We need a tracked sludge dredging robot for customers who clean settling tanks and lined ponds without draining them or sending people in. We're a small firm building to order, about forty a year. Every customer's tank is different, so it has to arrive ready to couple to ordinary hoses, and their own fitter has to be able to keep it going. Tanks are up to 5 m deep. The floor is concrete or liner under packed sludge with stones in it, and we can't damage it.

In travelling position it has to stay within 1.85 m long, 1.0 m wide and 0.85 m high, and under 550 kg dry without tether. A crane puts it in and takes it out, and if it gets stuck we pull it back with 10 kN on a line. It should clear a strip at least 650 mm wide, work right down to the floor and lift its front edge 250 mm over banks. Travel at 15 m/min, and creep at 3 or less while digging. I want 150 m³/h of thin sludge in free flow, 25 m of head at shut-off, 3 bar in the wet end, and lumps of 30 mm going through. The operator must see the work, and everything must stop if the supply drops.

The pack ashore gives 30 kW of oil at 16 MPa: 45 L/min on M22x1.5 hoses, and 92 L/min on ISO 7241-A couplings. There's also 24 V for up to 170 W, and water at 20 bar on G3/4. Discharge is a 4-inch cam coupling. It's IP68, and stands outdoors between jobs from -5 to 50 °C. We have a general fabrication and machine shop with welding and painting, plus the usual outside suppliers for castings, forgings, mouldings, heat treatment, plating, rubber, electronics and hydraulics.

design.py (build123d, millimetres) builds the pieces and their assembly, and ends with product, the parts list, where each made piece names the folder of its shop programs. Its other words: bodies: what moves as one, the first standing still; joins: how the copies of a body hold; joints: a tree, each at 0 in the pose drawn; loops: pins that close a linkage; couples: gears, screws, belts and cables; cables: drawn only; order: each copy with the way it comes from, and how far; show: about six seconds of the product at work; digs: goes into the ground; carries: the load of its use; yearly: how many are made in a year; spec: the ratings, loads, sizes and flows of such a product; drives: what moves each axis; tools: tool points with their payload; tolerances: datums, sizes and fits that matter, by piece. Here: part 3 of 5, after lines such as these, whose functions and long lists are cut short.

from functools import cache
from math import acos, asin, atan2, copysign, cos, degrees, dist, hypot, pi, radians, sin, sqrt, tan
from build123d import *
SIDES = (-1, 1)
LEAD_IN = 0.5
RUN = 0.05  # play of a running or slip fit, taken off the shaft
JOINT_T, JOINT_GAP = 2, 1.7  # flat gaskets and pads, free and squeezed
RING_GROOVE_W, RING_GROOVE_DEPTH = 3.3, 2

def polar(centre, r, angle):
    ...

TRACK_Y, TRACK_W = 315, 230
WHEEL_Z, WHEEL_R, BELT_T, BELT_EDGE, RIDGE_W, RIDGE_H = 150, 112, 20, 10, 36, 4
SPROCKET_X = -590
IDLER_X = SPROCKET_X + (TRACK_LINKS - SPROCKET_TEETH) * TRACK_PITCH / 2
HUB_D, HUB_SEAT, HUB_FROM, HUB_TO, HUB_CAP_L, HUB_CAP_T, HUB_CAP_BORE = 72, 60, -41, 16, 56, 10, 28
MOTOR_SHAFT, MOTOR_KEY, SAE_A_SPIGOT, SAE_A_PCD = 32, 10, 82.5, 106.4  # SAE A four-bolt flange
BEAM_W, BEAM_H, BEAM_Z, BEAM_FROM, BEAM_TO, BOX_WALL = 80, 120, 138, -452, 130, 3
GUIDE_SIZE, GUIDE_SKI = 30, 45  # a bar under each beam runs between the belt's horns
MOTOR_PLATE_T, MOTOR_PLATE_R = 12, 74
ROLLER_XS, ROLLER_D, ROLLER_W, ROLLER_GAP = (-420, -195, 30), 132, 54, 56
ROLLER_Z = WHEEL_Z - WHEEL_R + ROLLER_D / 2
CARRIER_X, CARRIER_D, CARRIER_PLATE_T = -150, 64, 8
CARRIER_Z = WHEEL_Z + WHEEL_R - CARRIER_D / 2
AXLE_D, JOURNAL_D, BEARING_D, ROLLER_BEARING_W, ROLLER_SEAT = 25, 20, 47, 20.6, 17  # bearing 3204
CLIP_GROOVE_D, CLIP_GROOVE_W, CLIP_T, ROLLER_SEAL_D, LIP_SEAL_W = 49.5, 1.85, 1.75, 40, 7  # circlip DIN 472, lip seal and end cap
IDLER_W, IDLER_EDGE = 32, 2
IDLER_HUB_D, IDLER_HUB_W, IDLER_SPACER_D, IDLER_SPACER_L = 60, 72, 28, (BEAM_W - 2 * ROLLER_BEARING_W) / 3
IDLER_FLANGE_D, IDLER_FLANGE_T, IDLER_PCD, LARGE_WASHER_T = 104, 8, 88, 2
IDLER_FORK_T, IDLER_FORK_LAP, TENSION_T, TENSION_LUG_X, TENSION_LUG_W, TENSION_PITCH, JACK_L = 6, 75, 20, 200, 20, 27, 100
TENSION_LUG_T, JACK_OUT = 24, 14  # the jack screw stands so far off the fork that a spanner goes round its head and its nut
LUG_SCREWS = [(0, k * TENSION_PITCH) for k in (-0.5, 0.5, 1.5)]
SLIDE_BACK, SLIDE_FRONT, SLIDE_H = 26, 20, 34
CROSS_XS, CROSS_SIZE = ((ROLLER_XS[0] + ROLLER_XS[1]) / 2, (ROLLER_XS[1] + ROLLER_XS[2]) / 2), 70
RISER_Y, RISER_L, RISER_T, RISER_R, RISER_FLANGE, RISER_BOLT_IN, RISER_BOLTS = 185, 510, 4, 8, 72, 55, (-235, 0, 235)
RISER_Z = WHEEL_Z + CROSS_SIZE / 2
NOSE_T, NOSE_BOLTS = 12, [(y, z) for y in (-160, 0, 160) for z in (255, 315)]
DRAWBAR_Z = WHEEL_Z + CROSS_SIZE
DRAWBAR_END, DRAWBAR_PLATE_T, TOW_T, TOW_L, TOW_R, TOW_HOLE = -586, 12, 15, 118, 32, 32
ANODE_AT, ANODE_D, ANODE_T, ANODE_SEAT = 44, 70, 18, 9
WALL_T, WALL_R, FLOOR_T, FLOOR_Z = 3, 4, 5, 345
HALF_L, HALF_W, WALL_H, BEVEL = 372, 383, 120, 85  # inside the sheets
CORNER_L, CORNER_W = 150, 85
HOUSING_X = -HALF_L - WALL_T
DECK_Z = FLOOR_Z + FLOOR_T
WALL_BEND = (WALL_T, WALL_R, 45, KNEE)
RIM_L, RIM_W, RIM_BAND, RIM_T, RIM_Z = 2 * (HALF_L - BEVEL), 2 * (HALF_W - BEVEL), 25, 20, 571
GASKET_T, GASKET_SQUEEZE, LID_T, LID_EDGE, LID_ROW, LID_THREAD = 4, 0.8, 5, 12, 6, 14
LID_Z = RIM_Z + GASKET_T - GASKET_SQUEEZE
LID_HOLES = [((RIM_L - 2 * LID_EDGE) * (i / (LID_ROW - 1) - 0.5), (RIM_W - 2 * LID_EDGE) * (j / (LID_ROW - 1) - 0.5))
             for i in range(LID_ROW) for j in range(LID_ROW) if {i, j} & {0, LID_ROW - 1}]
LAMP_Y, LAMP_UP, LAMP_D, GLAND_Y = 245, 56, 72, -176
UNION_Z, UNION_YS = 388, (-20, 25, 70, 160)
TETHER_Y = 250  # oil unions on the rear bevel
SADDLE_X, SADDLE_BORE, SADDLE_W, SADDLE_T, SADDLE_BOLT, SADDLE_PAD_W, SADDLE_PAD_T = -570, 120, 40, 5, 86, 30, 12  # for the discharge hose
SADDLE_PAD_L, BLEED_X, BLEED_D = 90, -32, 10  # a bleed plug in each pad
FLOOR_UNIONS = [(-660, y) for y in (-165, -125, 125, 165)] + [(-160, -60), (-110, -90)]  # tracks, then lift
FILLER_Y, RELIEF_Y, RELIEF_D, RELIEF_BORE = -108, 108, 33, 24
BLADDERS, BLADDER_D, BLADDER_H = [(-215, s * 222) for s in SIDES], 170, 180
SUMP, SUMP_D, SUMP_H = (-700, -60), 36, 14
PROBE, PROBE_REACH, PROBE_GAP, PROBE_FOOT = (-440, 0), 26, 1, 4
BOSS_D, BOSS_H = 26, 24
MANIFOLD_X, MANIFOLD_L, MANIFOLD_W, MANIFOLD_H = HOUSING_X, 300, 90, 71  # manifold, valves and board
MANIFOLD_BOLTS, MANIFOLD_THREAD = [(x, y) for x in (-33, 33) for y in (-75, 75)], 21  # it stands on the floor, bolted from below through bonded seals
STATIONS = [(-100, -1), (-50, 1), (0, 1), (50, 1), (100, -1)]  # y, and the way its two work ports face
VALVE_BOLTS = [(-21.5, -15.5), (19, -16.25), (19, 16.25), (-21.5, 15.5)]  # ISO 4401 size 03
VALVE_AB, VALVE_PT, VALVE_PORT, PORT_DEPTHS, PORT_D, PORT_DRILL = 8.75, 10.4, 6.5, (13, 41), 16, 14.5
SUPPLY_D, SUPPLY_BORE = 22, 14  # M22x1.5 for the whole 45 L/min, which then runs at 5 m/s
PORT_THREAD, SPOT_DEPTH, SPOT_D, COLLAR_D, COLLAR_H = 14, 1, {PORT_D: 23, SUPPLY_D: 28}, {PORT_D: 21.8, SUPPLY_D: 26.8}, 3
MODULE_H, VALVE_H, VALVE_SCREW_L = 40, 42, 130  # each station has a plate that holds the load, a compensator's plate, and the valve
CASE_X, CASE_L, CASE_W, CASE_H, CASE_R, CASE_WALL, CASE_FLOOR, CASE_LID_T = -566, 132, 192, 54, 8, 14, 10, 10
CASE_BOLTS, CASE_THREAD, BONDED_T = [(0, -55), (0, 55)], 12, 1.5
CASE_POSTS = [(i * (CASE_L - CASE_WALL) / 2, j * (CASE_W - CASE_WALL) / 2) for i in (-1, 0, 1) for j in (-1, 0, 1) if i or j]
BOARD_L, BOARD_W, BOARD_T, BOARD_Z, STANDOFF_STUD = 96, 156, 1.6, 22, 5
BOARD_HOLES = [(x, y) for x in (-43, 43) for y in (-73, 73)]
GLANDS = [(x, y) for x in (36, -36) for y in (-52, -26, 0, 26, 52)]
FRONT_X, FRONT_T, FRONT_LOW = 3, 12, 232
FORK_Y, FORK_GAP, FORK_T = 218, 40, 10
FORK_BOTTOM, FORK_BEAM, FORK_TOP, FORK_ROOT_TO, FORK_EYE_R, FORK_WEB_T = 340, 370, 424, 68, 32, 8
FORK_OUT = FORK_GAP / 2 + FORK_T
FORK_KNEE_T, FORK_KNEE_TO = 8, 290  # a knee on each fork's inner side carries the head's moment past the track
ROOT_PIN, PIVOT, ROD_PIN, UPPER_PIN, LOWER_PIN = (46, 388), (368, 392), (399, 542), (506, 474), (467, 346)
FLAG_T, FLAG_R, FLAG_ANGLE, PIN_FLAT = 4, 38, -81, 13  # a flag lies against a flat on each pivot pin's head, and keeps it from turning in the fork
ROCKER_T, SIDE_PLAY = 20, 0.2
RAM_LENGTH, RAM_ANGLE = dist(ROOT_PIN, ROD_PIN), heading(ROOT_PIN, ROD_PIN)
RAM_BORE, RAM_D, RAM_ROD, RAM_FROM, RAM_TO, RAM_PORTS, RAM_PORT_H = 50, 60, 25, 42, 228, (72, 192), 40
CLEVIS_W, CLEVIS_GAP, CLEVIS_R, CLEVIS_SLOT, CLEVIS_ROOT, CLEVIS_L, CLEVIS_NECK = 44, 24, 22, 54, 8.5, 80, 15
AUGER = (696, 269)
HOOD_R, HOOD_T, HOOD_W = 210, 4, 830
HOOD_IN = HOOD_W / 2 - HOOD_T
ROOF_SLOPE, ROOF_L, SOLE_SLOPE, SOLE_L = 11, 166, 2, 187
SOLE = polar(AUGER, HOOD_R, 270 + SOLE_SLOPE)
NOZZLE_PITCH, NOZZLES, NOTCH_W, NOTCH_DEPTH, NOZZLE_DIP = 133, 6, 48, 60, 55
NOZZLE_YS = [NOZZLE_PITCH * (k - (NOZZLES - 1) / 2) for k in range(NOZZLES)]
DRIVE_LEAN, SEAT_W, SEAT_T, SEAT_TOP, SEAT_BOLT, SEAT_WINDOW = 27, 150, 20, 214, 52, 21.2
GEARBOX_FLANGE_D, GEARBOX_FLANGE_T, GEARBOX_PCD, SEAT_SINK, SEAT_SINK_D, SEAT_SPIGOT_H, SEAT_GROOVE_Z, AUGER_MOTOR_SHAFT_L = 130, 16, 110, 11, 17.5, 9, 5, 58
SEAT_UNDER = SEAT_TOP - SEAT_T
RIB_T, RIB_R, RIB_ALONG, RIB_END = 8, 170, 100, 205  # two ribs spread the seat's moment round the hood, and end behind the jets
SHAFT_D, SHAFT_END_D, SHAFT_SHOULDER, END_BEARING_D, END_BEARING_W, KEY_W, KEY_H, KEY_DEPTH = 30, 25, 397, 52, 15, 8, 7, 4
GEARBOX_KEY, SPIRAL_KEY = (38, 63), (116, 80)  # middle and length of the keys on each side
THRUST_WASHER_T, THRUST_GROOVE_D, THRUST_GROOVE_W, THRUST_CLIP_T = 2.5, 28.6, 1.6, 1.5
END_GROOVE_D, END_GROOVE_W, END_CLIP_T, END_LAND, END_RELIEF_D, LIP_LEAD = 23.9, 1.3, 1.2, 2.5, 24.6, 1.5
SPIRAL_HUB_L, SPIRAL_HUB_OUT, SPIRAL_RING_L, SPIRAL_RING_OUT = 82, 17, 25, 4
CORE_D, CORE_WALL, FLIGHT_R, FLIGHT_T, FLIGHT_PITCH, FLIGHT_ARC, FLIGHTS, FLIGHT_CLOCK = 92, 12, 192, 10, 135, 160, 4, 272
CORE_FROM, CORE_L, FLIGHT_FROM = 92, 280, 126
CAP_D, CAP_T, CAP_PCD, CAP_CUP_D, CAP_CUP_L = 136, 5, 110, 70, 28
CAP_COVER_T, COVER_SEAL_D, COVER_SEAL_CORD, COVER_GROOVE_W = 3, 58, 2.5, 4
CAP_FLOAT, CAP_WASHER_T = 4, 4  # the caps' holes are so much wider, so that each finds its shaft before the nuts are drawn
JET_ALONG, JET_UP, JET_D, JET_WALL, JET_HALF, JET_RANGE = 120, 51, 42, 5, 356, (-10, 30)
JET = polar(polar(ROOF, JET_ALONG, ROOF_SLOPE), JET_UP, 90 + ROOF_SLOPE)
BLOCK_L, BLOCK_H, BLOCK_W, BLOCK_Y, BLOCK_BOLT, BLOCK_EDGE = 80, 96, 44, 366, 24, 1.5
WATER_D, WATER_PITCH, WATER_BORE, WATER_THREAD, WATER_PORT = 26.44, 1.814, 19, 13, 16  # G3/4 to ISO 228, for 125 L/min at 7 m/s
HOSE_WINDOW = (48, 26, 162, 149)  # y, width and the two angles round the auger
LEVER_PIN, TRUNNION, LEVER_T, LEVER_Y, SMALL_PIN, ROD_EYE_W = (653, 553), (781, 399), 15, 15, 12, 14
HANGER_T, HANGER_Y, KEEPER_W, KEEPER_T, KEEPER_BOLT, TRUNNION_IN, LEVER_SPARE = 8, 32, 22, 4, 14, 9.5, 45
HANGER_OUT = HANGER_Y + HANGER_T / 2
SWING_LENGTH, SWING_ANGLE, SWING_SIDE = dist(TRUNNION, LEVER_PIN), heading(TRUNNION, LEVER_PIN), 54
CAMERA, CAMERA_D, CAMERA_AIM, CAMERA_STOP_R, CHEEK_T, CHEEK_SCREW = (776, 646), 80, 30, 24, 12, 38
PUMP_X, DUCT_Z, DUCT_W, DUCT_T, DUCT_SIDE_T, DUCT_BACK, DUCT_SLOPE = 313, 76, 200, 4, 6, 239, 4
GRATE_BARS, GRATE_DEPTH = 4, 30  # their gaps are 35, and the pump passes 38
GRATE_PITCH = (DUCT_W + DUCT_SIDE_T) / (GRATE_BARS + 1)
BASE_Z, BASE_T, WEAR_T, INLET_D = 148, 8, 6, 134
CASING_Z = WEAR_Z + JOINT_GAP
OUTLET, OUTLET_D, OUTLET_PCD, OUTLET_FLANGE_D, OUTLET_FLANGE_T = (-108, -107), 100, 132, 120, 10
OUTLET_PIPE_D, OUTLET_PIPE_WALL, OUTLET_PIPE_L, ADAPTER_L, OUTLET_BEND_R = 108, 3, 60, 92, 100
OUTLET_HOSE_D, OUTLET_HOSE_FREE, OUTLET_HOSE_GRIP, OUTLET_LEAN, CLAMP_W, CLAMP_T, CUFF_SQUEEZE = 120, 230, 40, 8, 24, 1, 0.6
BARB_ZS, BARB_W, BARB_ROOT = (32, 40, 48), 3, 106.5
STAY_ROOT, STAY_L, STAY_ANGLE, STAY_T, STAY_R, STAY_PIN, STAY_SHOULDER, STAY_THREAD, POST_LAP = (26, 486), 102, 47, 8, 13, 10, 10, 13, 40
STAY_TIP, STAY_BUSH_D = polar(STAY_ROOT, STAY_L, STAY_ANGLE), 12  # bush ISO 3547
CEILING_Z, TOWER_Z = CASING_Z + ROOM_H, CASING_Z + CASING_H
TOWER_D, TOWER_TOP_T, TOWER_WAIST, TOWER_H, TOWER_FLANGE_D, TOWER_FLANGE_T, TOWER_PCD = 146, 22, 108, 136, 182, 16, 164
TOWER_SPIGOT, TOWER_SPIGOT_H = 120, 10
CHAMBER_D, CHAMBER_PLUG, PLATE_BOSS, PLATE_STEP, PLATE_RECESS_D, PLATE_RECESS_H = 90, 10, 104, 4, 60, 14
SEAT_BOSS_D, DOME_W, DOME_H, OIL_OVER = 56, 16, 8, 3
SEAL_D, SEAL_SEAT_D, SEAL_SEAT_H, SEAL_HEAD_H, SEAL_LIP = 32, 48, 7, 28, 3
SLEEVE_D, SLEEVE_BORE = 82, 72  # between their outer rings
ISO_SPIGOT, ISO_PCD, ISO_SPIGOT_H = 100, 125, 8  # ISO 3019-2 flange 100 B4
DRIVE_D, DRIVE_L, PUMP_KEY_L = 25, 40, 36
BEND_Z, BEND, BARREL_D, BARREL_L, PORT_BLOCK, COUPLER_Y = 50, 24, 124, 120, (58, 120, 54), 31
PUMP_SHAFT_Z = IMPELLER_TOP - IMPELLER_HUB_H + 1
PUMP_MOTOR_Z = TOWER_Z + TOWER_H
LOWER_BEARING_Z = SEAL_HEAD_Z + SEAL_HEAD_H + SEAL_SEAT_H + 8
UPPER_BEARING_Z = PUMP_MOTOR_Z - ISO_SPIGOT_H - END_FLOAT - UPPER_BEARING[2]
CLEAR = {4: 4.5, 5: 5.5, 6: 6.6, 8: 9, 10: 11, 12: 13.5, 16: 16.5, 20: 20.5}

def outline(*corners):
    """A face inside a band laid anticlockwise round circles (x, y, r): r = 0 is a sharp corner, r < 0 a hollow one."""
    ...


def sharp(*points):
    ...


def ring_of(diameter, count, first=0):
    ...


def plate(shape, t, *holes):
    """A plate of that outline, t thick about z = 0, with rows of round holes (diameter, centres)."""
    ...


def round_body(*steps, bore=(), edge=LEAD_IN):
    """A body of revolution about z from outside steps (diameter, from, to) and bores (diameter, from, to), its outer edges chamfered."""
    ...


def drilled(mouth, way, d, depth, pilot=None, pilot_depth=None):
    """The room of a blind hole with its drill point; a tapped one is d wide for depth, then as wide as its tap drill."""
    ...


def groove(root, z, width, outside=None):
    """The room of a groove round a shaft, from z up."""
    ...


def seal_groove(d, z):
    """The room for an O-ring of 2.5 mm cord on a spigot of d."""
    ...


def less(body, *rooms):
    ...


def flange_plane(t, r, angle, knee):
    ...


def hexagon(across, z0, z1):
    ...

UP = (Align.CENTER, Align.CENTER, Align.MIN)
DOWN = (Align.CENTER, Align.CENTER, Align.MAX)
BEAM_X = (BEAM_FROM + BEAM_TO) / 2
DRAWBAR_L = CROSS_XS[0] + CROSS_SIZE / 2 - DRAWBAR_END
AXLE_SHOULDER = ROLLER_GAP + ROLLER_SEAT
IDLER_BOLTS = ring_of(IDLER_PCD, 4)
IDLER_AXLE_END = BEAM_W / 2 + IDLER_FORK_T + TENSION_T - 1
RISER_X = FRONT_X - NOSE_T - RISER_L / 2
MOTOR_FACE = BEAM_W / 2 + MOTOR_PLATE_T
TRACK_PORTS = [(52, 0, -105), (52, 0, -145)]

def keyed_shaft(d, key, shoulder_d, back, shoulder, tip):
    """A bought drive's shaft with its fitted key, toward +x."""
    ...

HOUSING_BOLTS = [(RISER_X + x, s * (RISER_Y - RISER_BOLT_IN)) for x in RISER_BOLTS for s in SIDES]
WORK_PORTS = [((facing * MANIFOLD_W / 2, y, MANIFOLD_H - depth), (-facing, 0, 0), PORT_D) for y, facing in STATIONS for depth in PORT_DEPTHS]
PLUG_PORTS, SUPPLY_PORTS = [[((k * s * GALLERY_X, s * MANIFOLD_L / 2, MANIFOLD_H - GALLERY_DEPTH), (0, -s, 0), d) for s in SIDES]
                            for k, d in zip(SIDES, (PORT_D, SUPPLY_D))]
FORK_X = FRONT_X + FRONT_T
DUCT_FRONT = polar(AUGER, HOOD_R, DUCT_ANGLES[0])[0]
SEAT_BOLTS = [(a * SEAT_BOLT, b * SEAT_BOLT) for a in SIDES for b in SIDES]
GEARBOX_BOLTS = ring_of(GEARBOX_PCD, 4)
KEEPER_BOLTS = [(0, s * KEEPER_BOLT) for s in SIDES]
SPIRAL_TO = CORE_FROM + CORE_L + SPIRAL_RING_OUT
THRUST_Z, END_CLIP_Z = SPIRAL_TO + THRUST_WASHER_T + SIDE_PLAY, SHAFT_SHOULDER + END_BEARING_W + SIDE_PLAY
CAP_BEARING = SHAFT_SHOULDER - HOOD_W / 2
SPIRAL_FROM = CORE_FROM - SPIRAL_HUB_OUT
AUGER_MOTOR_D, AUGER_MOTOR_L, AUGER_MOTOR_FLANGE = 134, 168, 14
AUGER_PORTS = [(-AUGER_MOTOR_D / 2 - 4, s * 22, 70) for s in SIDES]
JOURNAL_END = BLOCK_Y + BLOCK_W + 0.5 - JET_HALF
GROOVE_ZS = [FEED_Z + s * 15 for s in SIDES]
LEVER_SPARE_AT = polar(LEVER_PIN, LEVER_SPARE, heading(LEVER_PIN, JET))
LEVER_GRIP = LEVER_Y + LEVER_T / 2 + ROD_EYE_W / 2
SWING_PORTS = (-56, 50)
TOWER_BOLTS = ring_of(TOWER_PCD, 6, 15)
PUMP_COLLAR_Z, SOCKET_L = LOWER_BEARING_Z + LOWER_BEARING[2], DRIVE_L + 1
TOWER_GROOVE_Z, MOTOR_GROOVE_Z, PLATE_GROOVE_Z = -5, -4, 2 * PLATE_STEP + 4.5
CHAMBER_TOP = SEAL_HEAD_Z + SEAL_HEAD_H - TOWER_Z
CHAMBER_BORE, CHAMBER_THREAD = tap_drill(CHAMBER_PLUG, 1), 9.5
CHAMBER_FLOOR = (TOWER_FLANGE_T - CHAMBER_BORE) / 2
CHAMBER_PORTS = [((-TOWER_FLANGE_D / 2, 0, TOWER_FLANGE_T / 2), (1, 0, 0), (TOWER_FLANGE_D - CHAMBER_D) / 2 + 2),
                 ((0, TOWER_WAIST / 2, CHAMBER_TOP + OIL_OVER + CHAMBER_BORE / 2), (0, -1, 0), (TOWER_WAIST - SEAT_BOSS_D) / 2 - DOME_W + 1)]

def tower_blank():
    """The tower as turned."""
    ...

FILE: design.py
def make_bearing_tower():
    with BuildPart() as part:
        add(tower_blank())
        with BuildSketch(Plane.XY.offset(CHAMBER_TOP)):
            Circle(SEAT_BOSS_D / 2 + DOME_W)
            Circle(SEAT_BOSS_D / 2, mode=Mode.SUBTRACT)
        extrude(amount=DOME_H, mode=Mode.SUBTRACT)
        with Locations(*[(x, y, TOWER_FLANGE_T) for x, y in TOWER_BOLTS]):
            Hole(CLEAR[8] / 2, TOWER_FLANGE_T)
        with Locations(*[(x, y, TOWER_H) for x, y in ring_of(ISO_PCD, 4, 45)]):
            Hole(10 / 2, TOWER_TOP_T)
        add([drilled(mouth, way, CHAMBER_PLUG, CHAMBER_THREAD, CHAMBER_BORE, length) for mouth, way, length in CHAMBER_PORTS], mode=Mode.SUBTRACT)
    return part.part


def make_bearing_sleeve():
    length = UPPER_BEARING_Z - PUMP_COLLAR_Z - 0.1
    return round_body((SLEEVE_D, 0, length), bore=[(SLEEVE_BORE, 0, length)])

def make_seal_plate():
    floor, seat = TOWER_Z + CHAMBER_FLOOR - CEILING_Z, PLATE_RECESS_H + SEAL_LIP
    body = round_body((PLATE_BOSS - 0.5, 0, PLATE_STEP), (TOWER_SPIGOT - 1, PLATE_STEP, 2 * PLATE_STEP - 0.1), (CHAMBER_D - RUN, PLATE_STEP, floor),
                      (SEAT_BOSS_D, floor, seat + SEAL_SEAT_H),
                      bore=[(PLATE_RECESS_D, 0, PLATE_RECESS_H), (SEAL_D + 4, 0, seat), (SEAL_SEAT_D, seat, seat + SEAL_SEAT_H)])
    return less(body, seal_groove(CHAMBER_D, PLATE_GROOVE_Z))


def make_chamber_plug():
    return less(round_body((CHAMBER_PLUG, -8, 0)), hexagon(5, -4, 0))


def outlet_ring(t):
    bolts = ring_of(OUTLET_PCD, 4)
    shape = outline(*[corner for bolt in bolts for corner in ((*bolt, 10), (0, 0, OUTLET_FLANGE_D / 2))])
    return plate(shape, t, (OUTLET_D, [(0, 0)]), (CLEAR[8], bolts))


def make_outlet_flange():
    return outlet_ring(OUTLET_FLANGE_T)


def make_outlet_gasket():
    return outlet_ring(JOINT_T)


def make_outlet_pipe():
    # The hose is clamped over its grooves
    return less(ring(OUTLET_PIPE_D - 2 * OUTLET_PIPE_WALL, OUTLET_PIPE_D, OUTLET_PIPE_L), *[groove(BARB_ROOT, z - BARB_W / 2, BARB_W) for z in BARB_ZS])


OUTLET_HOSE_R = OUTLET_HOSE_FREE / radians(OUTLET_LEAN)


def round_bend(r, angle):
    """From the start of a bend that leaves along z and turns toward -x, to its end."""
    return Pos(-r, 0, 0) * Rot(0, -angle, 0) * Pos(r, 0, 0)


def bent_tube(bore, d, r, angle):
    with BuildPart() as part:
        with BuildSketch():
            Circle(d / 2)
            Circle(bore / 2, mode=Mode.SUBTRACT)
        revolve(axis=Axis((-r, 0, 0), (0, -1, 0)), revolution_arc=angle)
    return part.part


def make_hose_cuff():
    # The hose's plain end, without its helix; the upper one moves with the bend
    return ring(OUTLET_PIPE_D - CUFF_SQUEEZE, OUTLET_HOSE_D + CUFF_SQUEEZE, OUTLET_HOSE_GRIP)


def make_outlet_hose():
    with BuildPart() as part:
        add(bent_tube(OUTLET_PIPE_D, OUTLET_HOSE_D, OUTLET_HOSE_R, OUTLET_LEAN))
        with Locations((0, 0, -OUTLET_HOSE_GRIP)):
            add(make_hose_cuff())
    return part.part


def make_hose_clamp():
    bolt = OUTLET_HOSE_D / 2 + 7
    with BuildPart() as part:
        Cylinder(OUTLET_HOSE_D / 2 + CLAMP_T, CLAMP_W)
        with Locations(*[(bolt - 1, s * 14) for s in SIDES]):
            Cylinder(8, CLAMP_W)
        with Locations(Plane.XZ * Pos(bolt, 0)):
            add([round_body((8, -32, 24)), hexagon(13, 21.5, 27)])
        Hole(OUTLET_HOSE_D / 2)
    return part.part


def make_outlet_bend():
    return bent_tube(OUTLET_PIPE_D - 2 * OUTLET_PIPE_WALL, OUTLET_PIPE_D, OUTLET_BEND_R, 90 - OUTLET_LEAN)


OUTLET_X, OUTLET_Y, OUTLET_HOSE_Z = PUMP_X + OUTLET[0], OUTLET[1], TOWER_Z + JOINT_GAP + OUTLET_FLANGE_T + OUTLET_PIPE_L
HOSE_TANGENT = OUTLET_HOSE_R * tan(radians(OUTLET_LEAN / 2))
HOSE_KNEE = (OUTLET_X, OUTLET_HOSE_Z + HOSE_TANGENT)
BEND_CENTRE = polar(polar(HOSE_KNEE, HOSE_TANGENT + OUTLET_PIPE_L, 90 + OUTLET_LEAN), -OUTLET_BEND_R, OUTLET_LEAN)


def make_bend_gusset():
    with BuildSketch() as shape:
        add(outline((*STAY_TIP, STAY_R), *sharp(*[polar(BEND_CENTRE, OUTLET_BEND_R, angle) for angle in (30, 80)])))
        with Locations(BEND_CENTRE):
            Circle(OUTLET_BEND_R - OUTLET_PIPE_D / 2, mode=Mode.INTERSECT)
    return plate(shape.sketch, STAY_T, (8, [STAY_TIP]))


def make_bend_stay():
    return plate(outline((0, 0, STAY_R), (STAY_L, 0, STAY_R)), STAY_T, (STAY_BUSH_D, [(0, 0), (STAY_L, 0)]))


def make_stay_post():
    # It is notched over the front plate's top edge
    foot = sharp((FRONT_X + 2, FORK_TOP), (FORK_X, FORK_TOP), (FORK_X, FORK_TOP - POST_LAP), (FORK_X + 15, FORK_TOP - POST_LAP))
    return plate(outline(*foot, (*STAY_ROOT, STAY_R)), STAY_T, (8, [STAY_ROOT]))


def make_stay_screw():
    head = STAY_SHOULDER + 7
    return less(round_body((8, -STAY_THREAD, 0), (STAY_PIN - RUN, 0, STAY_SHOULDER), (16, STAY_SHOULDER, head)), hexagon(5, head - 4, head))


def make_cam_adapter():
    # 4-inch cam and groove adapter, EN 14420-7
    with BuildPart() as part:
        add(round_body((OUTLET_PIPE_D, 0, 40), (119.5, 40, ADAPTER_L), bore=[(OUTLET_D, 0, ADAPTER_L)], edge=1))
        with Locations((0, 0, 66)):
            Torus(64, 9.5, mode=Mode.SUBTRACT)
    return part.part


BARREL = Pos(0, 0, BEND_Z) * Rot(0, BEND, 0)
DRAIN_Z, COVER_RIB_H, COVER_RIB_T = 40, 14, 4


def make_pump_motor():
    block_l, block_w, block_h = PORT_BLOCK
    with BuildPart() as head:
        Cone(46, BARREL_D / 2, 30, align=UP)
        add(round_body((BARREL_D, 30, BARREL_L - 16), (BARREL_D + 10, BARREL_L - 16, BARREL_L), edge=1))
        with Locations((0, 0, BARREL_L)):
            Box(block_l, block_w, block_h, align=UP)
        for x, y in [polar((0, 0), 54, a + b) for a in (0, 180) for b in (-38, 0, 38)]:
            add(Pos(x, y, 0) * round_body((17, BARREL_L - 3, BARREL_L), bore=[(13, 0, BARREL_L)], edge=0), mode=Mode.SUBTRACT)
            add(Pos(x, y, 0) * hexagon(6, BARREL_L - 5, BARREL_L), mode=Mode.SUBTRACT)
        for angle in [a + b for a in (0, 180) for b in (-19, 19)]:
            with BuildSketch(Plane.XZ.rotated((0, 0, angle))):
                Polygon((block_l / 2 - 2, BARREL_L), (BARREL_D / 2 + 3, BARREL_L), (block_l / 2 - 2, BARREL_L + COVER_RIB_H), align=None)
            extrude(amount=COVER_RIB_T / 2, both=True)
        for s in SIDES:
            with Locations(Plane((0, s * block_w / 2, BARREL_L + 20), z_dir=(0, s, 0))):
                add(round_body((34, -1, 4), (24, 4, 9)))
                add(hexagon(10, 3, 9), mode=Mode.SUBTRACT)
        for s in SIDES:
            with Locations(Plane((s * (BARREL_D / 2 - 4), 0, DRAIN_Z), z_dir=(s, 0, 0))):
                Cylinder(14, 6, align=UP)
        with Locations(Plane((BARREL_D / 2 + 2, 0, DRAIN_Z), z_dir=(1, 0, 0))):
            add(round_body((23, -1, 5)))
            add(hexagon(8, 0, 5), mode=Mode.SUBTRACT)
        add([drilled((0, s * COUPLER_Y, BARREL_L + block_h), (0, 0, -1), 27, 18) for s in SIDES]
            + [drilled((-BARREL_D / 2 - 2, 0, DRAIN_Z), (1, 0, 0), PORT_D, 14)], mode=Mode.SUBTRACT)
    with BuildPart() as part:
        with BuildSketch():
            RectangleRounded(116, 116, 16)
        extrude(amount=16)
        add(round_body((ISO_SPIGOT - RUN, -ISO_SPIGOT_H, 2), (96, 2, BEND_Z - 14)))
        with Locations((0, 0, BEND_Z)):
            Sphere(47)
        add(BARREL * head.part)
        with Locations(*[(x, y, 16) for x, y in ring_of(ISO_PCD, 4, 45)]):
            Hole(CLEAR[10] / 2, 16)
        add([round_body((32.2, -ISO_SPIGOT_H, 40), (70, -ISO_SPIGOT_H, 2 - ISO_SPIGOT_H), edge=0), seal_groove(ISO_SPIGOT, MOTOR_GROOVE_Z)], mode=Mode.SUBTRACT)
    return part.part


def make_pump_motor_shaft():
    return keyed_shaft(DRIVE_D, KEY_W, 32, -39.9, ISO_SPIGOT_H, ISO_SPIGOT_H + DRIVE_L)


def coupler(across, nose, length):
    """A quick coupling's male half, ISO 7241-A, on an M27 stud."""
    with BuildPart() as part:
        add(round_body((27, -16, 0), (across - 6, 0, length - 40), (nose, length - 40, length)))
        add([hexagon(across, 0, 14), hexagon(across, 40, length - 56)])
        Hole(8)
    return part.part


COUPLER_L, DRAIN_OUT, DRAIN_L = 136, 42, 128


def make_return_coupler():
    return coupler(46, 54, COUPLER_L)


def make_pressure_coupler():
    return coupler(38, 38, COUPLER_L - 4)


def make_drain_coupler():
    with BuildPart() as part:
        with Locations(Plane.YZ):
            add([round_body((PORT_D, -2, 12), (20, -DRAIN_OUT, -2)), hexagon(27, -24, 0)])
        with Locations((-DRAIN_OUT, 0, 0)):
            add([round_body((24, -12, DRAIN_L - 36), (38, DRAIN_L - 40, DRAIN_L)), hexagon(27, 18, 36), hexagon(32, 44, DRAIN_L - 56)])
        add([drilled((-DRAIN_OUT, 0, DRAIN_L), (0, 0, -1), 9, DRAIN_L + 5), drilled((12, 0, 0), (-1, 0, 0), 8, DRAIN_OUT + 12)], mode=Mode.SUBTRACT)
    return part.part


def dust_cap(bore, height, neck, loop):
    """A soft cap, its top inside at z = 0, with the strap and ring that keep it on its coupling."""
    d, low = bore + 10, -height - 52
    with BuildPart() as part:
        add(round_body((d, -height, 4), bore=[(bore - 0.6, -height, 0)], edge=1.5))
        add(drilled((0, 0, 4), (0, 0, -1), 3, 0.5), mode=Mode.SUBTRACT)
        add(round_body((neck + 10, low, low + 3), bore=[(neck, low, low + 3)], edge=0))
        with BuildSketch(Plane.XZ):
            with BuildLine():
                FilletPolyline((-d / 2 + 2, -12), (-d / 2 - loop, -height), (-neck / 2 - 8, low + 1.5), (-neck / 2 - 2, low + 1.5), radius=4)
            trace(line_width=2.4)
        extrude(amount=4, both=True)
    return part.part


def make_large_cap():
    return dust_cap(54, 54, 41, 10)


def make_small_cap():
    return dust_cap(38, 46, 33, 36)


# ================================================================ hose fittings, M16x1.5 but for the supplies
HOSE_D, FERRULE_D, HOSE_END_L, PORT_END_L, ELBOW_H, ELBOW_L, UNION_OUT, UNION_IN, HOSE_BORE = 16, 21, 88, 52, 32, 56, 22, 28, 8


def ferrule(z0, z1):
    return round_body((FERRULE_D, z0, z1), bore=[(HOSE_D + 0.4, z1 - 14, z1)], edge=1)


def oil_way(z0, z1, length, sides=(1,)):
    """The rooms of a fitting's bore, up from z0 and out sideways at z1."""
    return [drilled((0, 0, z0), (0, 0, 1), HOSE_BORE, z1 - z0 + 4)] + [drilled((s * length, 0, z1), (-s, 0, 0), HOSE_BORE - 1, length - 1) for s in sides]


def make_union():
    with BuildPart() as part:
        add([round_body((PORT_D, -UNION_IN, UNION_OUT)), hexagon(22, 0, 8)])
        Hole(HOSE_BORE / 2)
    return part.part


def make_nipple():
    with BuildPart() as part:
        add([round_body((WATER_D, -10, UNION_OUT + 4)), hexagon(32, 0, 10)])
        Hole(WATER_BORE / 2)
    return part.part


SUPPLY_HOSE, SUPPLY_END_L, SUPPLY_PORT_L = 24, 92, 62


def supply_ferrule(end):
    return round_body((SUPPLY_HOSE + 6, end - 46, end), bore=[(SUPPLY_HOSE + 0.4, end - 14, end)], edge=1)


def make_supply_union():
    with BuildPart() as part:
        add([round_body((SUPPLY_D, -UNION_IN, UNION_OUT)), hexagon(27, 0, 8)])
        Hole(SUPPLY_BORE / 2)
    return part.part


def make_supply_cap():
    return less(hexagon(27, 0, 20), round_body((SUPPLY_D, 0, 12), edge=0))


def make_supply_hose_end():
    with BuildPart() as part:
        add([make_supply_cap(), round_body((19, 18, 50)), hexagon(24, 28, 36), supply_ferrule(SUPPLY_END_L)])
        Hole(SUPPLY_BORE / 2)
    return part.part


def make_supply_port_end():
    with BuildPart() as part:
        add([round_body((SUPPLY_D, -10, 0), (COLLAR_D[SUPPLY_D], 0, COLLAR_H + 1), (19, 0, 20)), hexagon(27, COLLAR_H, 12), supply_ferrule(SUPPLY_PORT_L)])
        Hole(SUPPLY_BORE / 2)
    return part.part


def swivel_nut():
    return less(hexagon(21, 0, 20), round_body((PORT_D, 0, 12), edge=0))


def make_hose_end():
    with BuildPart() as part:
        add([swivel_nut(), round_body((13, 18, 46)), hexagon(17, 28, 36), ferrule(42, HOSE_END_L)])
        Hole(HOSE_BORE / 2)
    return part.part


def make_hose_elbow():
    with BuildPart() as part:
        add([swivel_nut(), round_body((14, 18, ELBOW_H + 7))])
        with Locations(Plane.YZ * Pos(0, ELBOW_H)):
            add([round_body((12, 0, 20)), ferrule(16, ELBOW_L)])
    return less(part.part, *oil_way(0, ELBOW_H, ELBOW_L))


TEE_L = 40


def make_hose_tee():
    with BuildPart() as part:
        add([swivel_nut(), round_body((14, 18, ELBOW_H + 7))])
        for s in SIDES:
            with Locations(Plane((0, 0, ELBOW_H), z_dir=(s, 0, 0))):
                add([round_body((12, 0, 16)), ferrule(13, TEE_L)])
    return less(part.part, *oil_way(0, ELBOW_H, TEE_L, SIDES))


def make_port_end():
    with BuildPart() as part:
        add([round_body((PORT_D, -10, 0), (COLLAR_D[PORT_D], 0, COLLAR_H + 1), (13, 0, 18)), hexagon(22, COLLAR_H, 11), ferrule(14, PORT_END_L)])
        Hole(HOSE_BORE / 2)
    return part.part


BANJO_H, BANJO_L = 11, 52


def make_banjo_end():
    with BuildPart() as part:
        add([round_body((PORT_D, -10, 0), (31, 0, 2 * BANJO_H), edge=1), hexagon(21, 2 * BANJO_H - 1, 2 * BANJO_H + 7)])
        with Locations(Plane.YZ * Pos(0, BANJO_H)):
            add([round_body((12, 10, 26)), ferrule(22, BANJO_L)])
    return less(part.part, *oil_way(-10, BANJO_H, BANJO_L))


def make_union_cap():
    return swivel_nut()


def make_gallery_plug():
    return less(round_body((PORT_D, -10, 0), (COLLAR_D[PORT_D], 0, 5)), hexagon(8, -3, 5))


# ================================================================ standard parts
CAP_HEAD = {5: 8.5, 6: 10, 8: 13, 10: 16, 12: 18, 20: 30}
ALLEN = {5: 4, 6: 5, 8: 6, 10: 8, 12: 10, 20: 17}
HEX_HEAD = {6: (10, 4), 8: (13, 5.3), 10: (16, 6.4), 12: (18, 7.5)}


def shank(d, length):
    with BuildPart() as part:
        Cylinder(d / 2, length, align=DOWN)
        chamfer(part.edges().sort_by(Axis.Z)[0], 0.6)
    return part.part


@cache
def cap_screw(d, length):
    with BuildPart() as part:
        Cylinder(CAP_HEAD[d] / 2, d, align=UP)
        chamfer(part.edges().sort_by(Axis.Z)[-1], d / 10)
        add(shank(d, length))
        add(hexagon(ALLEN[d], 0.45 * d, d), mode=Mode.SUBTRACT)
    return part.part


@cache
def hex_bolt(d, length):
    with BuildPart() as part:
        add([hexagon(HEX_HEAD[d][0], 0, HEX_HEAD[d][1]), shank(d, length)])
    return part.part


def set_screw(d, length):
    return less(shank(d, length), hexagon(d / 2, -d / 2, 0))


def pan_screw(d, length):
    with BuildPart() as part:
        add(round_body((1.87 * d, 0, 0.8 * d), (d, -length, 0)))
        with Locations((0, 0, 0.8 * d)):
            Box(d, 0.7, 2, mode=Mode.SUBTRACT)
            Box(0.7, d, 2, mode=Mode.SUBTRACT)
    return part.part


def nut(d, across, height):
    return less(hexagon(across, 0, height), round_body((d, 0, height), edge=0))


def lock_nut(d, across, height):
    with BuildPart() as part:
        add([nut(d, across, height), round_body((across - 1, height, height + 0.3 * d), bore=[(d, height, height + 0.3 * d)], edge=0)])
    return part.part


def circlip(seat, edge, t):
    """A circlip as fitted, about z = 0: seat is the diameter that lies in the groove, edge the one that stands out of it."""
    eyes = [polar((0, 0), edge / 2, s * 20) for s in SIDES]
    with BuildSketch() as shape:
        Circle(max(seat, edge) / 2)
        Circle(min(seat, edge) / 2, mode=Mode.SUBTRACT)
        with Locations(*eyes):
            Circle(2.5)
        Rectangle(seat, 6, align=(Align.MIN, Align.CENTER), mode=Mode.SUBTRACT)
    return plate(shape.sketch, t, (2, eyes))


def lip_seal(shaft, seat):
    return ring(shaft - 0.4, seat + 0.2, LIP_SEAL_W)


def ring(bore, d, height):
    return round_body((d, 0, height), bore=[(bore, 0, height)], edge=0)


def inner_ring(bore, d, width):
    return round_body((bore + 0.32 * (d - bore), 0, width), bore=[(bore, 0, width)], edge=0.3)


def outer_ring(bore, d, width):
    return round_body((d, 0, width), bore=[(bore + 0.32 * (d - bore) + 0.6, 0, width)], edge=0.3)


def parallel_key(length):
    with BuildPart() as part:
        with BuildSketch(Plane.YZ):
            SlotOverall(length, KEY_W, rotation=90)
        extrude(amount=KEY_H)
    return part.part


def gland(d, across, height, cable):
    with BuildPart() as part:
        add([round_body((d, -8, 7), (across * 1.11, 5.5, height)), hexagon(across, 0, 3.5)])
        Hole(cable / 2)
    return part.part


def o_ring(bore, cord):
    with BuildPart() as part:
        Torus((bore + cord) / 2, cord / 2)
    return part.part


# ================================================================ where every copy sits
def at(origin, way=(0, 0, 1), x_dir=None):
    return Plane(origin, x_dir=x_dir, z_dir=way).location


def across(y, centre=(0, 0), angle=0):
    """For a piece drawn in side view: its x and y are the robot's x and z, turned by angle."""
    return Pos(centre[0], y, centre[1]) * Rot(90, 0, 0) * Rot(0, 0, angle)


def outward(x, y, z, s):
    return at((x, s * y, z), (0, s, 0), (1, 0, 0))


def standing(origin, inward):
    return at(origin, inward, Vector(0, 0, 1).cross(Vector(inward)))


def lifted(frames, z, flip=False, turn=0):
    return [f * Pos(0, 0, z) * Rot(180 * flip, 0, 0) * Rot(0, 0, turn) for f in frames]


def spread(frames, centres, z=0, flip=False):
    return [f * Pos(x, y, z) * Rot(180 * flip, 0, 0) for f in frames for x, y in centres]


def way_of(place, local=(0, 0, 1)):
    return (place * Pos(*local)).position - place.position


def upright(frames):
    return [across(f.position.Y, (f.position.X, f.position.Z)) for f in frames]


def corner_frame(sx, sy):
    start, way = Vector(HOUSING_X + sx * (HALF_L - CORNER_L), sy * HALF_W, DECK_Z), Vector(sx * CORNER_L, -sy * CORNER_W, 0)
    return at(start + Vector(sx * CORNER_W, sy * CORNER_L, 0).normalized() * WALL_T / 2, way.cross(Vector(0, 0, 1)), way)


def on_bevel(wall_frame, x):
    return wall_frame * flange_plane(*WALL_BEND).location * Pos(x, LAMP_UP, 0) * Rot(180, 0, 0)


sprockets = [outward(SPROCKET_X, TRACK_Y, WHEEL_Z, s) for s in SIDES]
track_motors = lifted(sprockets, -MOTOR_FACE)
idlers = [outward(IDLER_X, TRACK_Y, WHEEL_Z, s) for s in SIDES]
idler_ends = [f * Rot(turn, 0, 0) for f in idlers for turn in (0, 180)]
slides = upright(lifted(idler_ends, BEAM_W / 2 + IDLER_FORK_T + TENSION_T / 2))
idler_bolts = spread(idlers, IDLER_BOLTS, -IDLER_W / 2, True)
lugs = [standing((TENSION_LUG_X, f.position.Y, WHEEL_Z), way_of(f)) for f in lifted(idler_ends, BEAM_W / 2 + IDLER_FORK_T)]
jacks = [at(f.position, (-1, 0, 0), (0, 0, 1)) for f in lifted(idler_ends, BEAM_W / 2 + IDLER_FORK_T + JACK_OUT)]
drawbar = Pos(DRAWBAR_END + DRAWBAR_L / 2, 0, DRAWBAR_Z)
tow_eye = across(0, (DRAWBAR_END - DRAWBAR_PLATE_T, DRAWBAR_Z))
anodes = [tow_eye * Pos(-ANODE_AT, 0, 0) * Rot(turn, 0, 0) * Pos(0, 0, TOW_T / 2) for turn in (0, 180)]
axles = [outward(x, TRACK_Y, ROLLER_Z, s) for s in SIDES for x in ROLLER_XS]
carriers = [outward(CARRIER_X, TRACK_Y, CARRIER_Z, s) for s in SIDES]
wheels = [f * Rot(turn, 0, 0) for f in axles for turn in (0, 180)] + carriers
wheel_bearings = lifted(wheels, AXLE_SHOULDER) + lifted(idler_ends, IDLER_SPACER_L / 2)
front_wall, rear_wall = standing((0, 0, DECK_Z), (-1, 0, 0)), standing((2 * HOUSING_X, 0, DECK_Z), (1, 0, 0))
rim = Pos(HOUSING_X, 0, RIM_Z - RIM_T / 2)
front_unions = [at((0, y, UNION_Z), (1, 0, 0), (0, 0, -1)) for y in UNION_YS]
floor_unions = [at((x, y, FLOOR_Z), (0, 0, -1), (1 if x < MANIFOLD_X else -1, 0, 0)) for x, y in FLOOR_UNIONS]
sump = at((*SUMP, FLOOR_Z), (0, 0, -1), (1, 0, 0))
bladders = [Pos(x, y, DECK_Z) for x, y in BLADDERS]
probe_boss = Pos(*PROBE, DECK_Z + BOSS_H)
saddle = Pos(SADDLE_X, 0, LID_Z + LID_T + SADDLE_PAD_T)
saddle_feet = spread([saddle], [(0, s * SADDLE_BOLT) for s in SIDES])
rear_unions = [on_bevel(rear_wall, s * TETHER_Y) for s in SIDES]
filler, relief = on_bevel(rear_wall, FILLER_Y), on_bevel(rear_wall, RELIEF_Y)
lamps = [on_bevel(front_wall, -s * LAMP_Y) for s in SIDES]
wall_glands = [on_bevel(front_wall, -GLAND_Y), on_bevel(rear_wall, 0)]
manifold, case = Pos(MANIFOLD_X, 0, DECK_Z), Pos(CASE_X, 0, DECK_Z + BOSS_H)
manifold_bolts = spread([manifold], MANIFOLD_BOLTS, -FLOOR_T, True)
stations = [manifold * Pos(0, y, MANIFOLD_H) for y, _ in STATIONS]
motor_stations, ram_stations = stations[::2], stations[1::2]
case_top = CASE_H + JOINT_GAP + CASE_LID_T
work_ports, plug_ports, supply_ports = [[manifold * at(mouth, -Vector(way), (0, 0, 1)) * Pos(0, 0, -SPOT_DEPTH) for mouth, way, _ in ports]
                                        for ports in (WORK_PORTS, PLUG_PORTS, SUPPLY_PORTS)]
rams = [across(s * FORK_Y, ROOT_PIN, RAM_ANGLE) for s in SIDES]
link_pins = [outward(x, FORK_Y, z, s) for x, z in (ROOT_PIN, UPPER_PIN, LOWER_PIN) for s in SIDES]
pivot_pins = [outward(PIVOT[0], FORK_Y, PIVOT[1], s) * Rot(0, 0, -s * FLAG_ANGLE) for s in SIDES]
clevis_pins = [outward(ROD_PIN[0], FORK_Y, ROD_PIN[1], s) for s in SIDES]
pin_ends = lifted(link_pins + pivot_pins, -FORK_OUT - 2 * SIDE_PLAY, True) + lifted(clevis_pins, -CLEVIS_W / 2 - 2 * SIDE_PLAY, True)
augers = [outward(AUGER[0], 0, AUGER[1], s) for s in SIDES]
spiral_hubs = lifted(augers, SPIRAL_FROM)
caps = lifted(augers, HOOD_W / 2)
drive = Pos(AUGER[0], 0, AUGER[1]) * Rot(0, -DRIVE_LEAN, 0)
auger_motor = drive * Pos(0, 0, SEAT_TOP)
jet = Pos(JET[0], 0, JET[1]) * Rot(0, NOZZLE_DIP, 0) * Rot(-90, 0, 0)
jet_ends = [outward(JET[0], JET_HALF, JET[1], s) for s in SIDES]
blocks = [across(-BLOCK_Y, JET, ROOF_SLOPE), across(BLOCK_Y + BLOCK_W, JET, ROOF_SLOPE)]
swing = across(0, TRUNNION, SWING_ANGLE)
keepers = [outward(TRUNNION[0], HANGER_OUT, TRUNNION[1], s) for s in SIDES]
lever_pin = outward(LEVER_PIN[0], (LEVER_GRIP - ROD_EYE_W) / 2, LEVER_PIN[1], 1)
cheeks = [across(s * (CAMERA_D + CHEEK_T) / 2, JET) for s in SIDES]
camera = at((CAMERA[0], 0, CAMERA[1]), (1, 0, 0), (0, 0, -1))
aim_slots = [outward(CAMERA[0], CAMERA_D / 2 + CHEEK_T, CAMERA[1] - CAMERA_STOP_R, s) for s in SIDES]
casing, tower, pump_shaft, pump_motor = (Pos(PUMP_X, 0, z) for z in (CASING_Z, TOWER_Z, PUMP_SHAFT_Z, PUMP_MOTOR_Z))
outlet = tower * Pos(*OUTLET, JOINT_GAP)
outlet_hose = Pos(OUTLET_X, OUTLET_Y, OUTLET_HOSE_Z)
outlet_bend = outlet_hose * round_bend(OUTLET_HOSE_R, OUTLET_LEAN) * Pos(0, 0, OUTLET_PIPE_L)
outlet_pipes = [outlet * Pos(0, 0, OUTLET_FLANGE_T), outlet_bend * Rot(180, 0, 0)]
STAY_Y = OUTLET_Y + (STAY_T + STAY_SHOULDER) / 2
seal_plate, lower_bearing, upper_bearing = (Pos(PUMP_X, 0, z) for z in (CEILING_Z, LOWER_BEARING_Z, UPPER_BEARING_Z))
couplers = [pump_motor * BARREL * Pos(0, s * COUPLER_Y, BARREL_L + PORT_BLOCK[2]) for s in SIDES]
drain = pump_motor * BARREL * Pos(-BARREL_D / 2 - 2, 0, DRAIN_Z)

PLACES = {
    "Track beam": [Pos(BEAM_X, s * TRACK_Y, BEAM_Z) for s in SIDES],
    "Beam cap": [at((x, s * TRACK_Y, BEAM_Z), (1, 0, 0), (0, 1, 0)) for s in SIDES for x in (BEAM_FROM - BOX_WALL / 2, BEAM_TO + BOX_WALL / 2)],
    "Guide bar": [Pos(BEAM_X, s * TRACK_Y, BEAM_Z - (BEAM_H + GUIDE_SIZE) / 2) for s in SIDES],
    "Cross member": [Pos(x, 0, WHEEL_Z) * Rot(0, 0, 90) for x in CROSS_XS],
    "Drawbar": [drawbar],
    "Drawbar plate": [drawbar * Plane.YZ.offset(s * (DRAWBAR_L + DRAWBAR_PLATE_T) / 2).location for s in SIDES],
    "Tow eye": [tow_eye],
    "Anode": anodes,
    "Anode bolt": lifted(anodes[:1], ANODE_SEAT),
    "Anode nut": lifted(anodes[1:], ANODE_SEAT),
    "Motor plate": [across(s * (TRACK_Y - MOTOR_FACE + MOTOR_PLATE_T / 2), (SPROCKET_X, WHEEL_Z)) for s in SIDES],
    "Idler fork": upright(lifted(idler_ends, (BEAM_W + IDLER_FORK_T) / 2)),
    "Carrier plate": [across(s * (TRACK_Y + (BEAM_W + CARRIER_PLATE_T) / 2), (CARRIER_X, CARRIER_Z)) for s in SIDES],
    "Roller axle": axles,
    "Carrier axle": carriers,
    "Riser": [standing((RISER_X, s * RISER_Y, RISER_Z), (0, -s, 0)) for s in SIDES],
    "Nose plate": [Plane.YZ.offset(FRONT_X - NOSE_T / 2).location],
    "Roller": lifted(wheels[:-2], ROLLER_GAP),
    "Carrier roller": lifted(carriers, ROLLER_GAP),
    "Wheel bearing outer": wheel_bearings,
    "Wheel bearing inner": wheel_bearings,
    "Wheel circlip": lifted(wheels, AXLE_SHOULDER + ROLLER_BEARING_W + CLIP_T / 2),
    "Roller seal": lifted(wheels, ROLLER_GAP),
    "Roller washer": lifted(wheels, AXLE_SHOULDER + ROLLER_BEARING_W),
    "Roller screw": lifted(wheels, AXLE_SHOULDER + ROLLER_BEARING_W + 4),
    "Roller cap": lifted(wheels, ROLLER_GAP + ROLLER_W - LIP_SEAL_W),
    "Idler": idlers,
    "Idler hub": idlers,
    "Wheel washer": idler_bolts,
    "Wheel bolt": lifted(idler_bolts, LARGE_WASHER_T),
    "Idler seal": lifted(idler_ends, IDLER_HUB_W / 2 - LEAD_IN - LIP_SEAL_W),
    "Idler spacer": idlers + lifted(idler_ends, (BEAM_W - IDLER_SPACER_L) / 2),
    "Idler axle": idlers,
    "Tension slide": slides,

    "Idler washer": lifted(idler_ends, IDLER_AXLE_END + 1),
    "Idler screw": lifted(idler_ends, IDLER_AXLE_END + 5),
    "Tension lug": lugs,
    "Lug screw": spread(lugs, LUG_SCREWS, TENSION_LUG_T),
    "Jack screw": lifted(jacks, SLIDE_BACK + JACK_L),
    "Jack nut": lifted(jacks, IDLER_X - TENSION_LUG_X + TENSION_LUG_W / 2),
    "Track motor": track_motors,
    "Track motor shaft": track_motors,
    "Track motor screw": spread(track_motors, ring_of(SAE_A_PCD, 4, 45), MOTOR_PLATE_T),
    "Sprocket": sprockets,
    "Sprocket hub": sprockets,
    "Hub cap": lifted(sprockets, HUB_TO),
    "Hub screw": lifted(sprockets, HUB_TO + HUB_CAP_T),
    "Hub plug": lifted(sprockets, HUB_TO + HUB_CAP_L),
    "Track": [Pos((SPROCKET_X + IDLER_X) / 2, s * TRACK_Y, WHEEL_Z) for s in SIDES],
    "Floor": [Pos(HOUSING_X, 0, FLOOR_Z + FLOOR_T / 2)],
    "Side wall": [standing((HOUSING_X, s * (HALF_W + WALL_T), DECK_Z), (0, -s, 0)) for s in SIDES],
    "Front wall": [front_wall],
    "Rear wall": [rear_wall],
    "Corner plate": [corner_frame(sx, sy) for sx in SIDES for sy in SIDES],
    "Side rim": [rim * Rot(0, 0, 90 - 90 * s) * Pos(0, (RIM_W - RIM_BAND) / 2, 0) for s in SIDES],
    "End rim": [rim * Rot(0, 0, 90 * s) * Pos(0, (RIM_L - RIM_BAND) / 2, 0) for s in SIDES],
    "Lifting rib": [across(s * RISER_Y) for s in SIDES],
    "Pillar": [Pos(x, y, DECK_Z) for x, y in HOUSING_BOLTS[:2]],
    "Floor boss": [Pos(x, y, DECK_Z + BOSS_H) * Rot(180, 0, 0) for x, y in HOUSING_BOLTS[2:]]
    + spread([case], CASE_BOLTS, -BOSS_H) + [Pos(*PROBE, DECK_Z)],
    "Housing bolt": [Pos(x, y, FLOOR_Z - RISER_T) * Rot(180, 0, 0) for x, y in HOUSING_BOLTS],
    "Lid gasket": [Pos(HOUSING_X, 0, RIM_Z + GASKET_T / 2)],
    "Lid": [Pos(HOUSING_X, 0, LID_Z + LID_T / 2)],
    "Lid screw": spread([Pos(HOUSING_X, 0, LID_Z + LID_T)], LID_HOLES),
    "Saddle pad": lifted(saddle_feet, -SADDLE_PAD_T / 2),
    "Bleed plug": spread(saddle_feet, [(BLEED_X, 0)]),
    "Hose saddle": [saddle],
    "Saddle screw": lifted(saddle_feet, SADDLE_T),
    "Sump boss": [sump],
    "Sump plug": lifted([sump], SUMP_H),
    "Bladder": bladders,
    "Relief valve": [relief],
    "Relief nut": lifted([relief], -WALL_T, True),
    "Lamp": lamps,
    "Lamp nut": lifted(lamps, -WALL_T, True),
    "Wall gland": wall_glands[:1],
    "Tether socket": wall_glands[1:],
    "Gland nut": lifted(wall_glands, -WALL_T, True),
    "Union": front_unions + floor_unions,
    "Filler valve": [filler],
    "Union nut": lifted(front_unions + [filler], -WALL_T, True) + lifted(floor_unions + bladders, -FLOOR_T, True),
    "Supply union": rear_unions,
    "Supply nut": lifted(rear_unions, -WALL_T, True),
    "Supply cap": lifted(rear_unions, UNION_OUT - 12),
    "Supply hose end": lifted(rear_unions, 12 - UNION_IN, True),
    "Supply port end": supply_ports,
    "Hose end": lifted(front_unions[:3], UNION_OUT - 12) + lifted(front_unions, 12 - UNION_IN, True),
    "Hose elbow": lifted(floor_unions, 12 - UNION_IN, True) + lifted(floor_unions[:4] + front_unions[3:], UNION_OUT - 12),
    "Union cap": lifted([filler], UNION_OUT - 12),
    "Hose tee": lifted(floor_unions[4:], UNION_OUT - 12),
    "Manifold": [manifold],
    "Manifold washer": manifold_bolts,
    "Manifold screw": lifted(manifold_bolts, BONDED_T),
    "Gallery plug": plug_ports,
    "Port end": work_ports + [f * at(p, (1, 0, 0), (0, 1, 0)) for f in track_motors for p in TRACK_PORTS],
    "Valve module": motor_stations,
    "Ram module": ram_stations,
    "Compensator": lifted(stations, MODULE_H),
    "Track valve": lifted(motor_stations[::2], 2 * MODULE_H),
    "Solenoid valve": lifted(motor_stations[1:2], 2 * MODULE_H),
    "Lift valve": lifted(ram_stations[:1], 2 * MODULE_H),
    "Swing valve": lifted(ram_stations[1:], 2 * MODULE_H),
    "Valve screw": spread(stations, VALVE_BOLTS, 2 * MODULE_H + VALVE_H),
    "Board case": [case],
    "Case washer": spread([case], CASE_BOLTS, CASE_FLOOR),
    "Case screw": spread([case], CASE_BOLTS, CASE_FLOOR + BONDED_T),
    "Standoff": spread([case], BOARD_HOLES, CASE_FLOOR),
    "Driver board": lifted([case], BOARD_Z),
    "Board screw": spread([case], BOARD_HOLES, BOARD_Z + BOARD_T),
    "Case gasket": lifted([case], CASE_H + JOINT_T / 2),
    "Case lid": lifted([case], case_top - CASE_LID_T / 2),
    "Case lid screw": spread([case], CASE_POSTS, case_top),
    "Case gland": spread([case], GLANDS, case_top),
    "Leak probe": [probe_boss * Pos(-PROBE_REACH, 0, 0)],
    "Probe screw": lifted([probe_boss], PROBE_FOOT),
    "Front plate": [Plane.YZ.offset(FRONT_X + FRONT_T / 2).location],
    "Fork plate": [across(s * (FORK_Y + k * (FORK_OUT - FORK_T / 2))) for s in SIDES for k in SIDES],
    "Fork knee": [across(s * (FORK_Y - FORK_OUT - FORK_KNEE_T / 2)) for s in SIDES],
    "Fork web": [Pos(FORK_X, s * FORK_Y, FORK_BOTTOM + 14) * Rot(0, 0, -90) for s in SIDES],
    "Frame bolt": spread([Plane.YZ.offset(FORK_X).location], NOSE_BOLTS),
    "Rocker": [across(s * FORK_Y) for s in SIDES],
    "Collar bush": [f * Rot(turn, 0, 0) for f in pivot_pins + link_pins[2:] for turn in (0, 180)],
    "Rod bush": clevis_pins,
    "Link pin": link_pins,
    "Pivot pin": pivot_pins,
    "Pin flag": lifted(pivot_pins, FORK_OUT + FLAG_T / 2),
    "Flag screw": spread(pivot_pins, [(FLAG_R, 0)], FORK_OUT + FLAG_T),
    "Clevis pin": clevis_pins,
    "Pin washer": pin_ends,
    "Pin screw": lifted(pin_ends, LARGE_WASHER_T),
    "Lift barrel": rams,
    "Lift rod": [f * Rot(0, 90, 0) for f in rams],
    "Clevis": [f * Pos(RAM_LENGTH, 0, 0) for f in rams],
    "Banjo end": [f * at((x, RAM_PORT_H, 0), (0, 1, 0), (back, 0, s)) for f, s in zip(rams, SIDES) for x, back in zip(RAM_PORTS, (-0.7, -4))]
    + [auger_motor * at(p, (-1, 0, 0), (0, s, 0)) for p, s in zip(AUGER_PORTS, SIDES)]
    + [swing * at((x, 0, -SWING_SIDE / 2), (0, 0, -1), (lead, 1, 0)) for x, lead in zip(SWING_PORTS, (0.8, 0.7))],
    "Hood": [at((polar(SOLE, SOLE_L, SOLE_SLOPE)[0], 0, polar(SOLE, SOLE_L, SOLE_SLOPE)[1])) * Rot(0, -SOLE_SLOPE, 0) * Rot(0, 0, 90)],
    "End plate": [across(s * (HOOD_IN + HOOD_T / 2)) for s in SIDES],
    "Eye bracket": [across(s * (FORK_Y + FORK_OUT - FORK_T / 2)) for s in SIDES],
    "Inner bracket": [across(s * (FORK_Y - FORK_OUT + FORK_T / 2)) for s in SIDES],
    "Motor seat": lifted([auger_motor], -SEAT_T / 2),
    "Seat rib": [across(s * (SEAT_W - RIB_T) / 2) for s in SIDES],
    "Hanger": [across(s * HANGER_Y) for s in SIDES],
    "Duct floor": [Pos(DUCT_FRONT, 0, DUCT_Z) * Rot(0, DUCT_SLOPE, 0) * Pos(0, 0, -DUCT_T) * Rot(0, 0, 90)],
    "Duct side": [across(s * (DUCT_W + DUCT_SIDE_T) / 2) for s in SIDES],
    "Grate bar": [across(GRATE_PITCH * (k - (GRATE_BARS - 1) / 2)) for k in range(GRATE_BARS)],
    "Pump base": [Pos(PUMP_X, 0, BASE_Z + BASE_T / 2)],
    "Pump stay": [across(s * (DUCT_W + DUCT_SIDE_T) / 2) for s in SIDES],
    "Hose grommet": [across(HOSE_WINDOW[0], AUGER)],
    "Gearbox": [drive],
    "Gearbox input": [drive],
    "Gearbox output": augers[1:],
    "Gearbox screw": spread([auger_motor], GEARBOX_BOLTS, -SEAT_SINK),
    "Seat seal": [drive * Pos(0, 0, z) for z in (SEAT_UNDER + SEAT_GROOVE_Z, SEAT_TOP - SEAT_GROOVE_Z)],
    "Auger motor": [auger_motor],
    "Auger motor shaft": lifted([auger_motor], 0, True),
    "Auger motor screw": spread([auger_motor], SEAT_BOLTS, AUGER_MOTOR_FLANGE),
    "Auger shaft": augers[1:],
    "Gearbox key": spread(augers, [(SHAFT_D / 2 - KEY_DEPTH, 0)], GEARBOX_KEY[0]),
    "Spiral key": spread(augers, [(SHAFT_D / 2 - KEY_DEPTH, 0)], SPIRAL_KEY[0]),
    "Thrust washer": lifted(augers, SPIRAL_TO),
    "Thrust circlip": lifted(augers, THRUST_Z + THRUST_GROOVE_W / 2),
    "Spiral core": lifted(augers, CORE_FROM),
    "Spiral hub": spiral_hubs,
    "Spiral ring": lifted(augers, SPIRAL_TO - SPIRAL_RING_L),
    "Hub set screw": [f * at((SHAFT_D / 2 - KEY_DEPTH + KEY_H + 16, 0, SPIRAL_HUB_OUT / 2), (1, 0, 0)) for f in spiral_hubs],
    **{name: [f * Pos(0, 0, FLIGHT_FROM + k * FLIGHT_PITCH * FLIGHT_ARC / 360) * Rot(0, 0, s * (FLIGHT_ARC * k - FLIGHT_CLOCK)) for k in range(FLIGHTS)]
       for name, f, s in zip(("Right flight", "Left flight"), augers, SIDES)},
    "Bearing cap": caps,
    "Auger bearing outer": lifted(caps, CAP_BEARING),
    "Auger bearing inner": lifted(caps, CAP_BEARING),
    "Bearing circlip": lifted(augers, END_CLIP_Z + END_GROOVE_W / 2),
    "Auger seal": lifted(caps, -CAP_CUP_L - 2),
    "Cover seal": lifted(caps, CAP_T - RING_GROOVE_DEPTH / 2),
    "Cap cover": lifted(caps, CAP_T + CAP_COVER_T / 2),
    "Cap bolt": spread(caps, ring_of(CAP_PCD, 4), -HOOD_T, True),
    "Cap washer": spread(caps, ring_of(CAP_PCD, 4), CAP_T + CAP_COVER_T),
    "Cap nut": spread(caps, ring_of(CAP_PCD, 4), CAP_T + CAP_COVER_T + CAP_WASHER_T),
    "Jet tube": [jet],
    "Jet journal": jet_ends[:1],
    "Jet spigot": lifted(jet_ends[1:], 0, turn=90),
    "Jet seal": [jet_ends[1] * Pos(0, 0, z) for z in GROOVE_ZS],
    "Jet lever": [across(LEVER_Y, JET)],
    "Lever plug": [at((LEVER_SPARE_AT[0], LEVER_Y - LEVER_T / 2, LEVER_SPARE_AT[1]), (0, -1, 0), (1, 0, 0))],
    "Nozzle": [jet * at((JET_D / 2, 0, y), (1, 0, 0)) for y in NOZZLE_YS],
    "Bearing block": blocks[:1],
    "Water block": blocks[1:],
    "Block pad": [f * at((0, JOINT_T / 2 - JET_UP, BLOCK_W / 2), (0, 1, 0), (1, 0, 0)) for f in blocks],
    "Jet bush": blocks[:1],
    "Block screw": [f * at((k * BLOCK_BOLT, -JET_UP - HOOD_T, BLOCK_W / 2), (0, -1, 0), (1, 0, 0)) for f in blocks for k in SIDES],
    "Jet washer": lifted(jet_ends[:1], JOURNAL_END),
    "Jet screw": lifted(jet_ends[:1], JOURNAL_END + 3),
    "Water nipple": [blocks[1] * at((-BLOCK_L / 2, 0, BLOCK_W / 2), (-1, 0, 0), (0, 1, 0))],
    "Swing barrel": [swing],
    "Swing rod": [swing],
    "Trunnion pin": [outward(TRUNNION[0], 0, TRUNNION[1], s) for s in SIDES],
    "Trunnion keeper": lifted(keepers, KEEPER_T / 2),
    "Trunnion screw": spread(keepers, KEEPER_BOLTS, KEEPER_T),
    "Lever pin": [lever_pin],
    "Lever washer": lifted([lever_pin], -LEVER_GRIP / 2 - 2 * SIDE_PLAY, True),
    "Lever screw": lifted([lever_pin], -LEVER_GRIP / 2 - 2 * SIDE_PLAY - 1.6, True),
    "Camera cheek": cheeks,
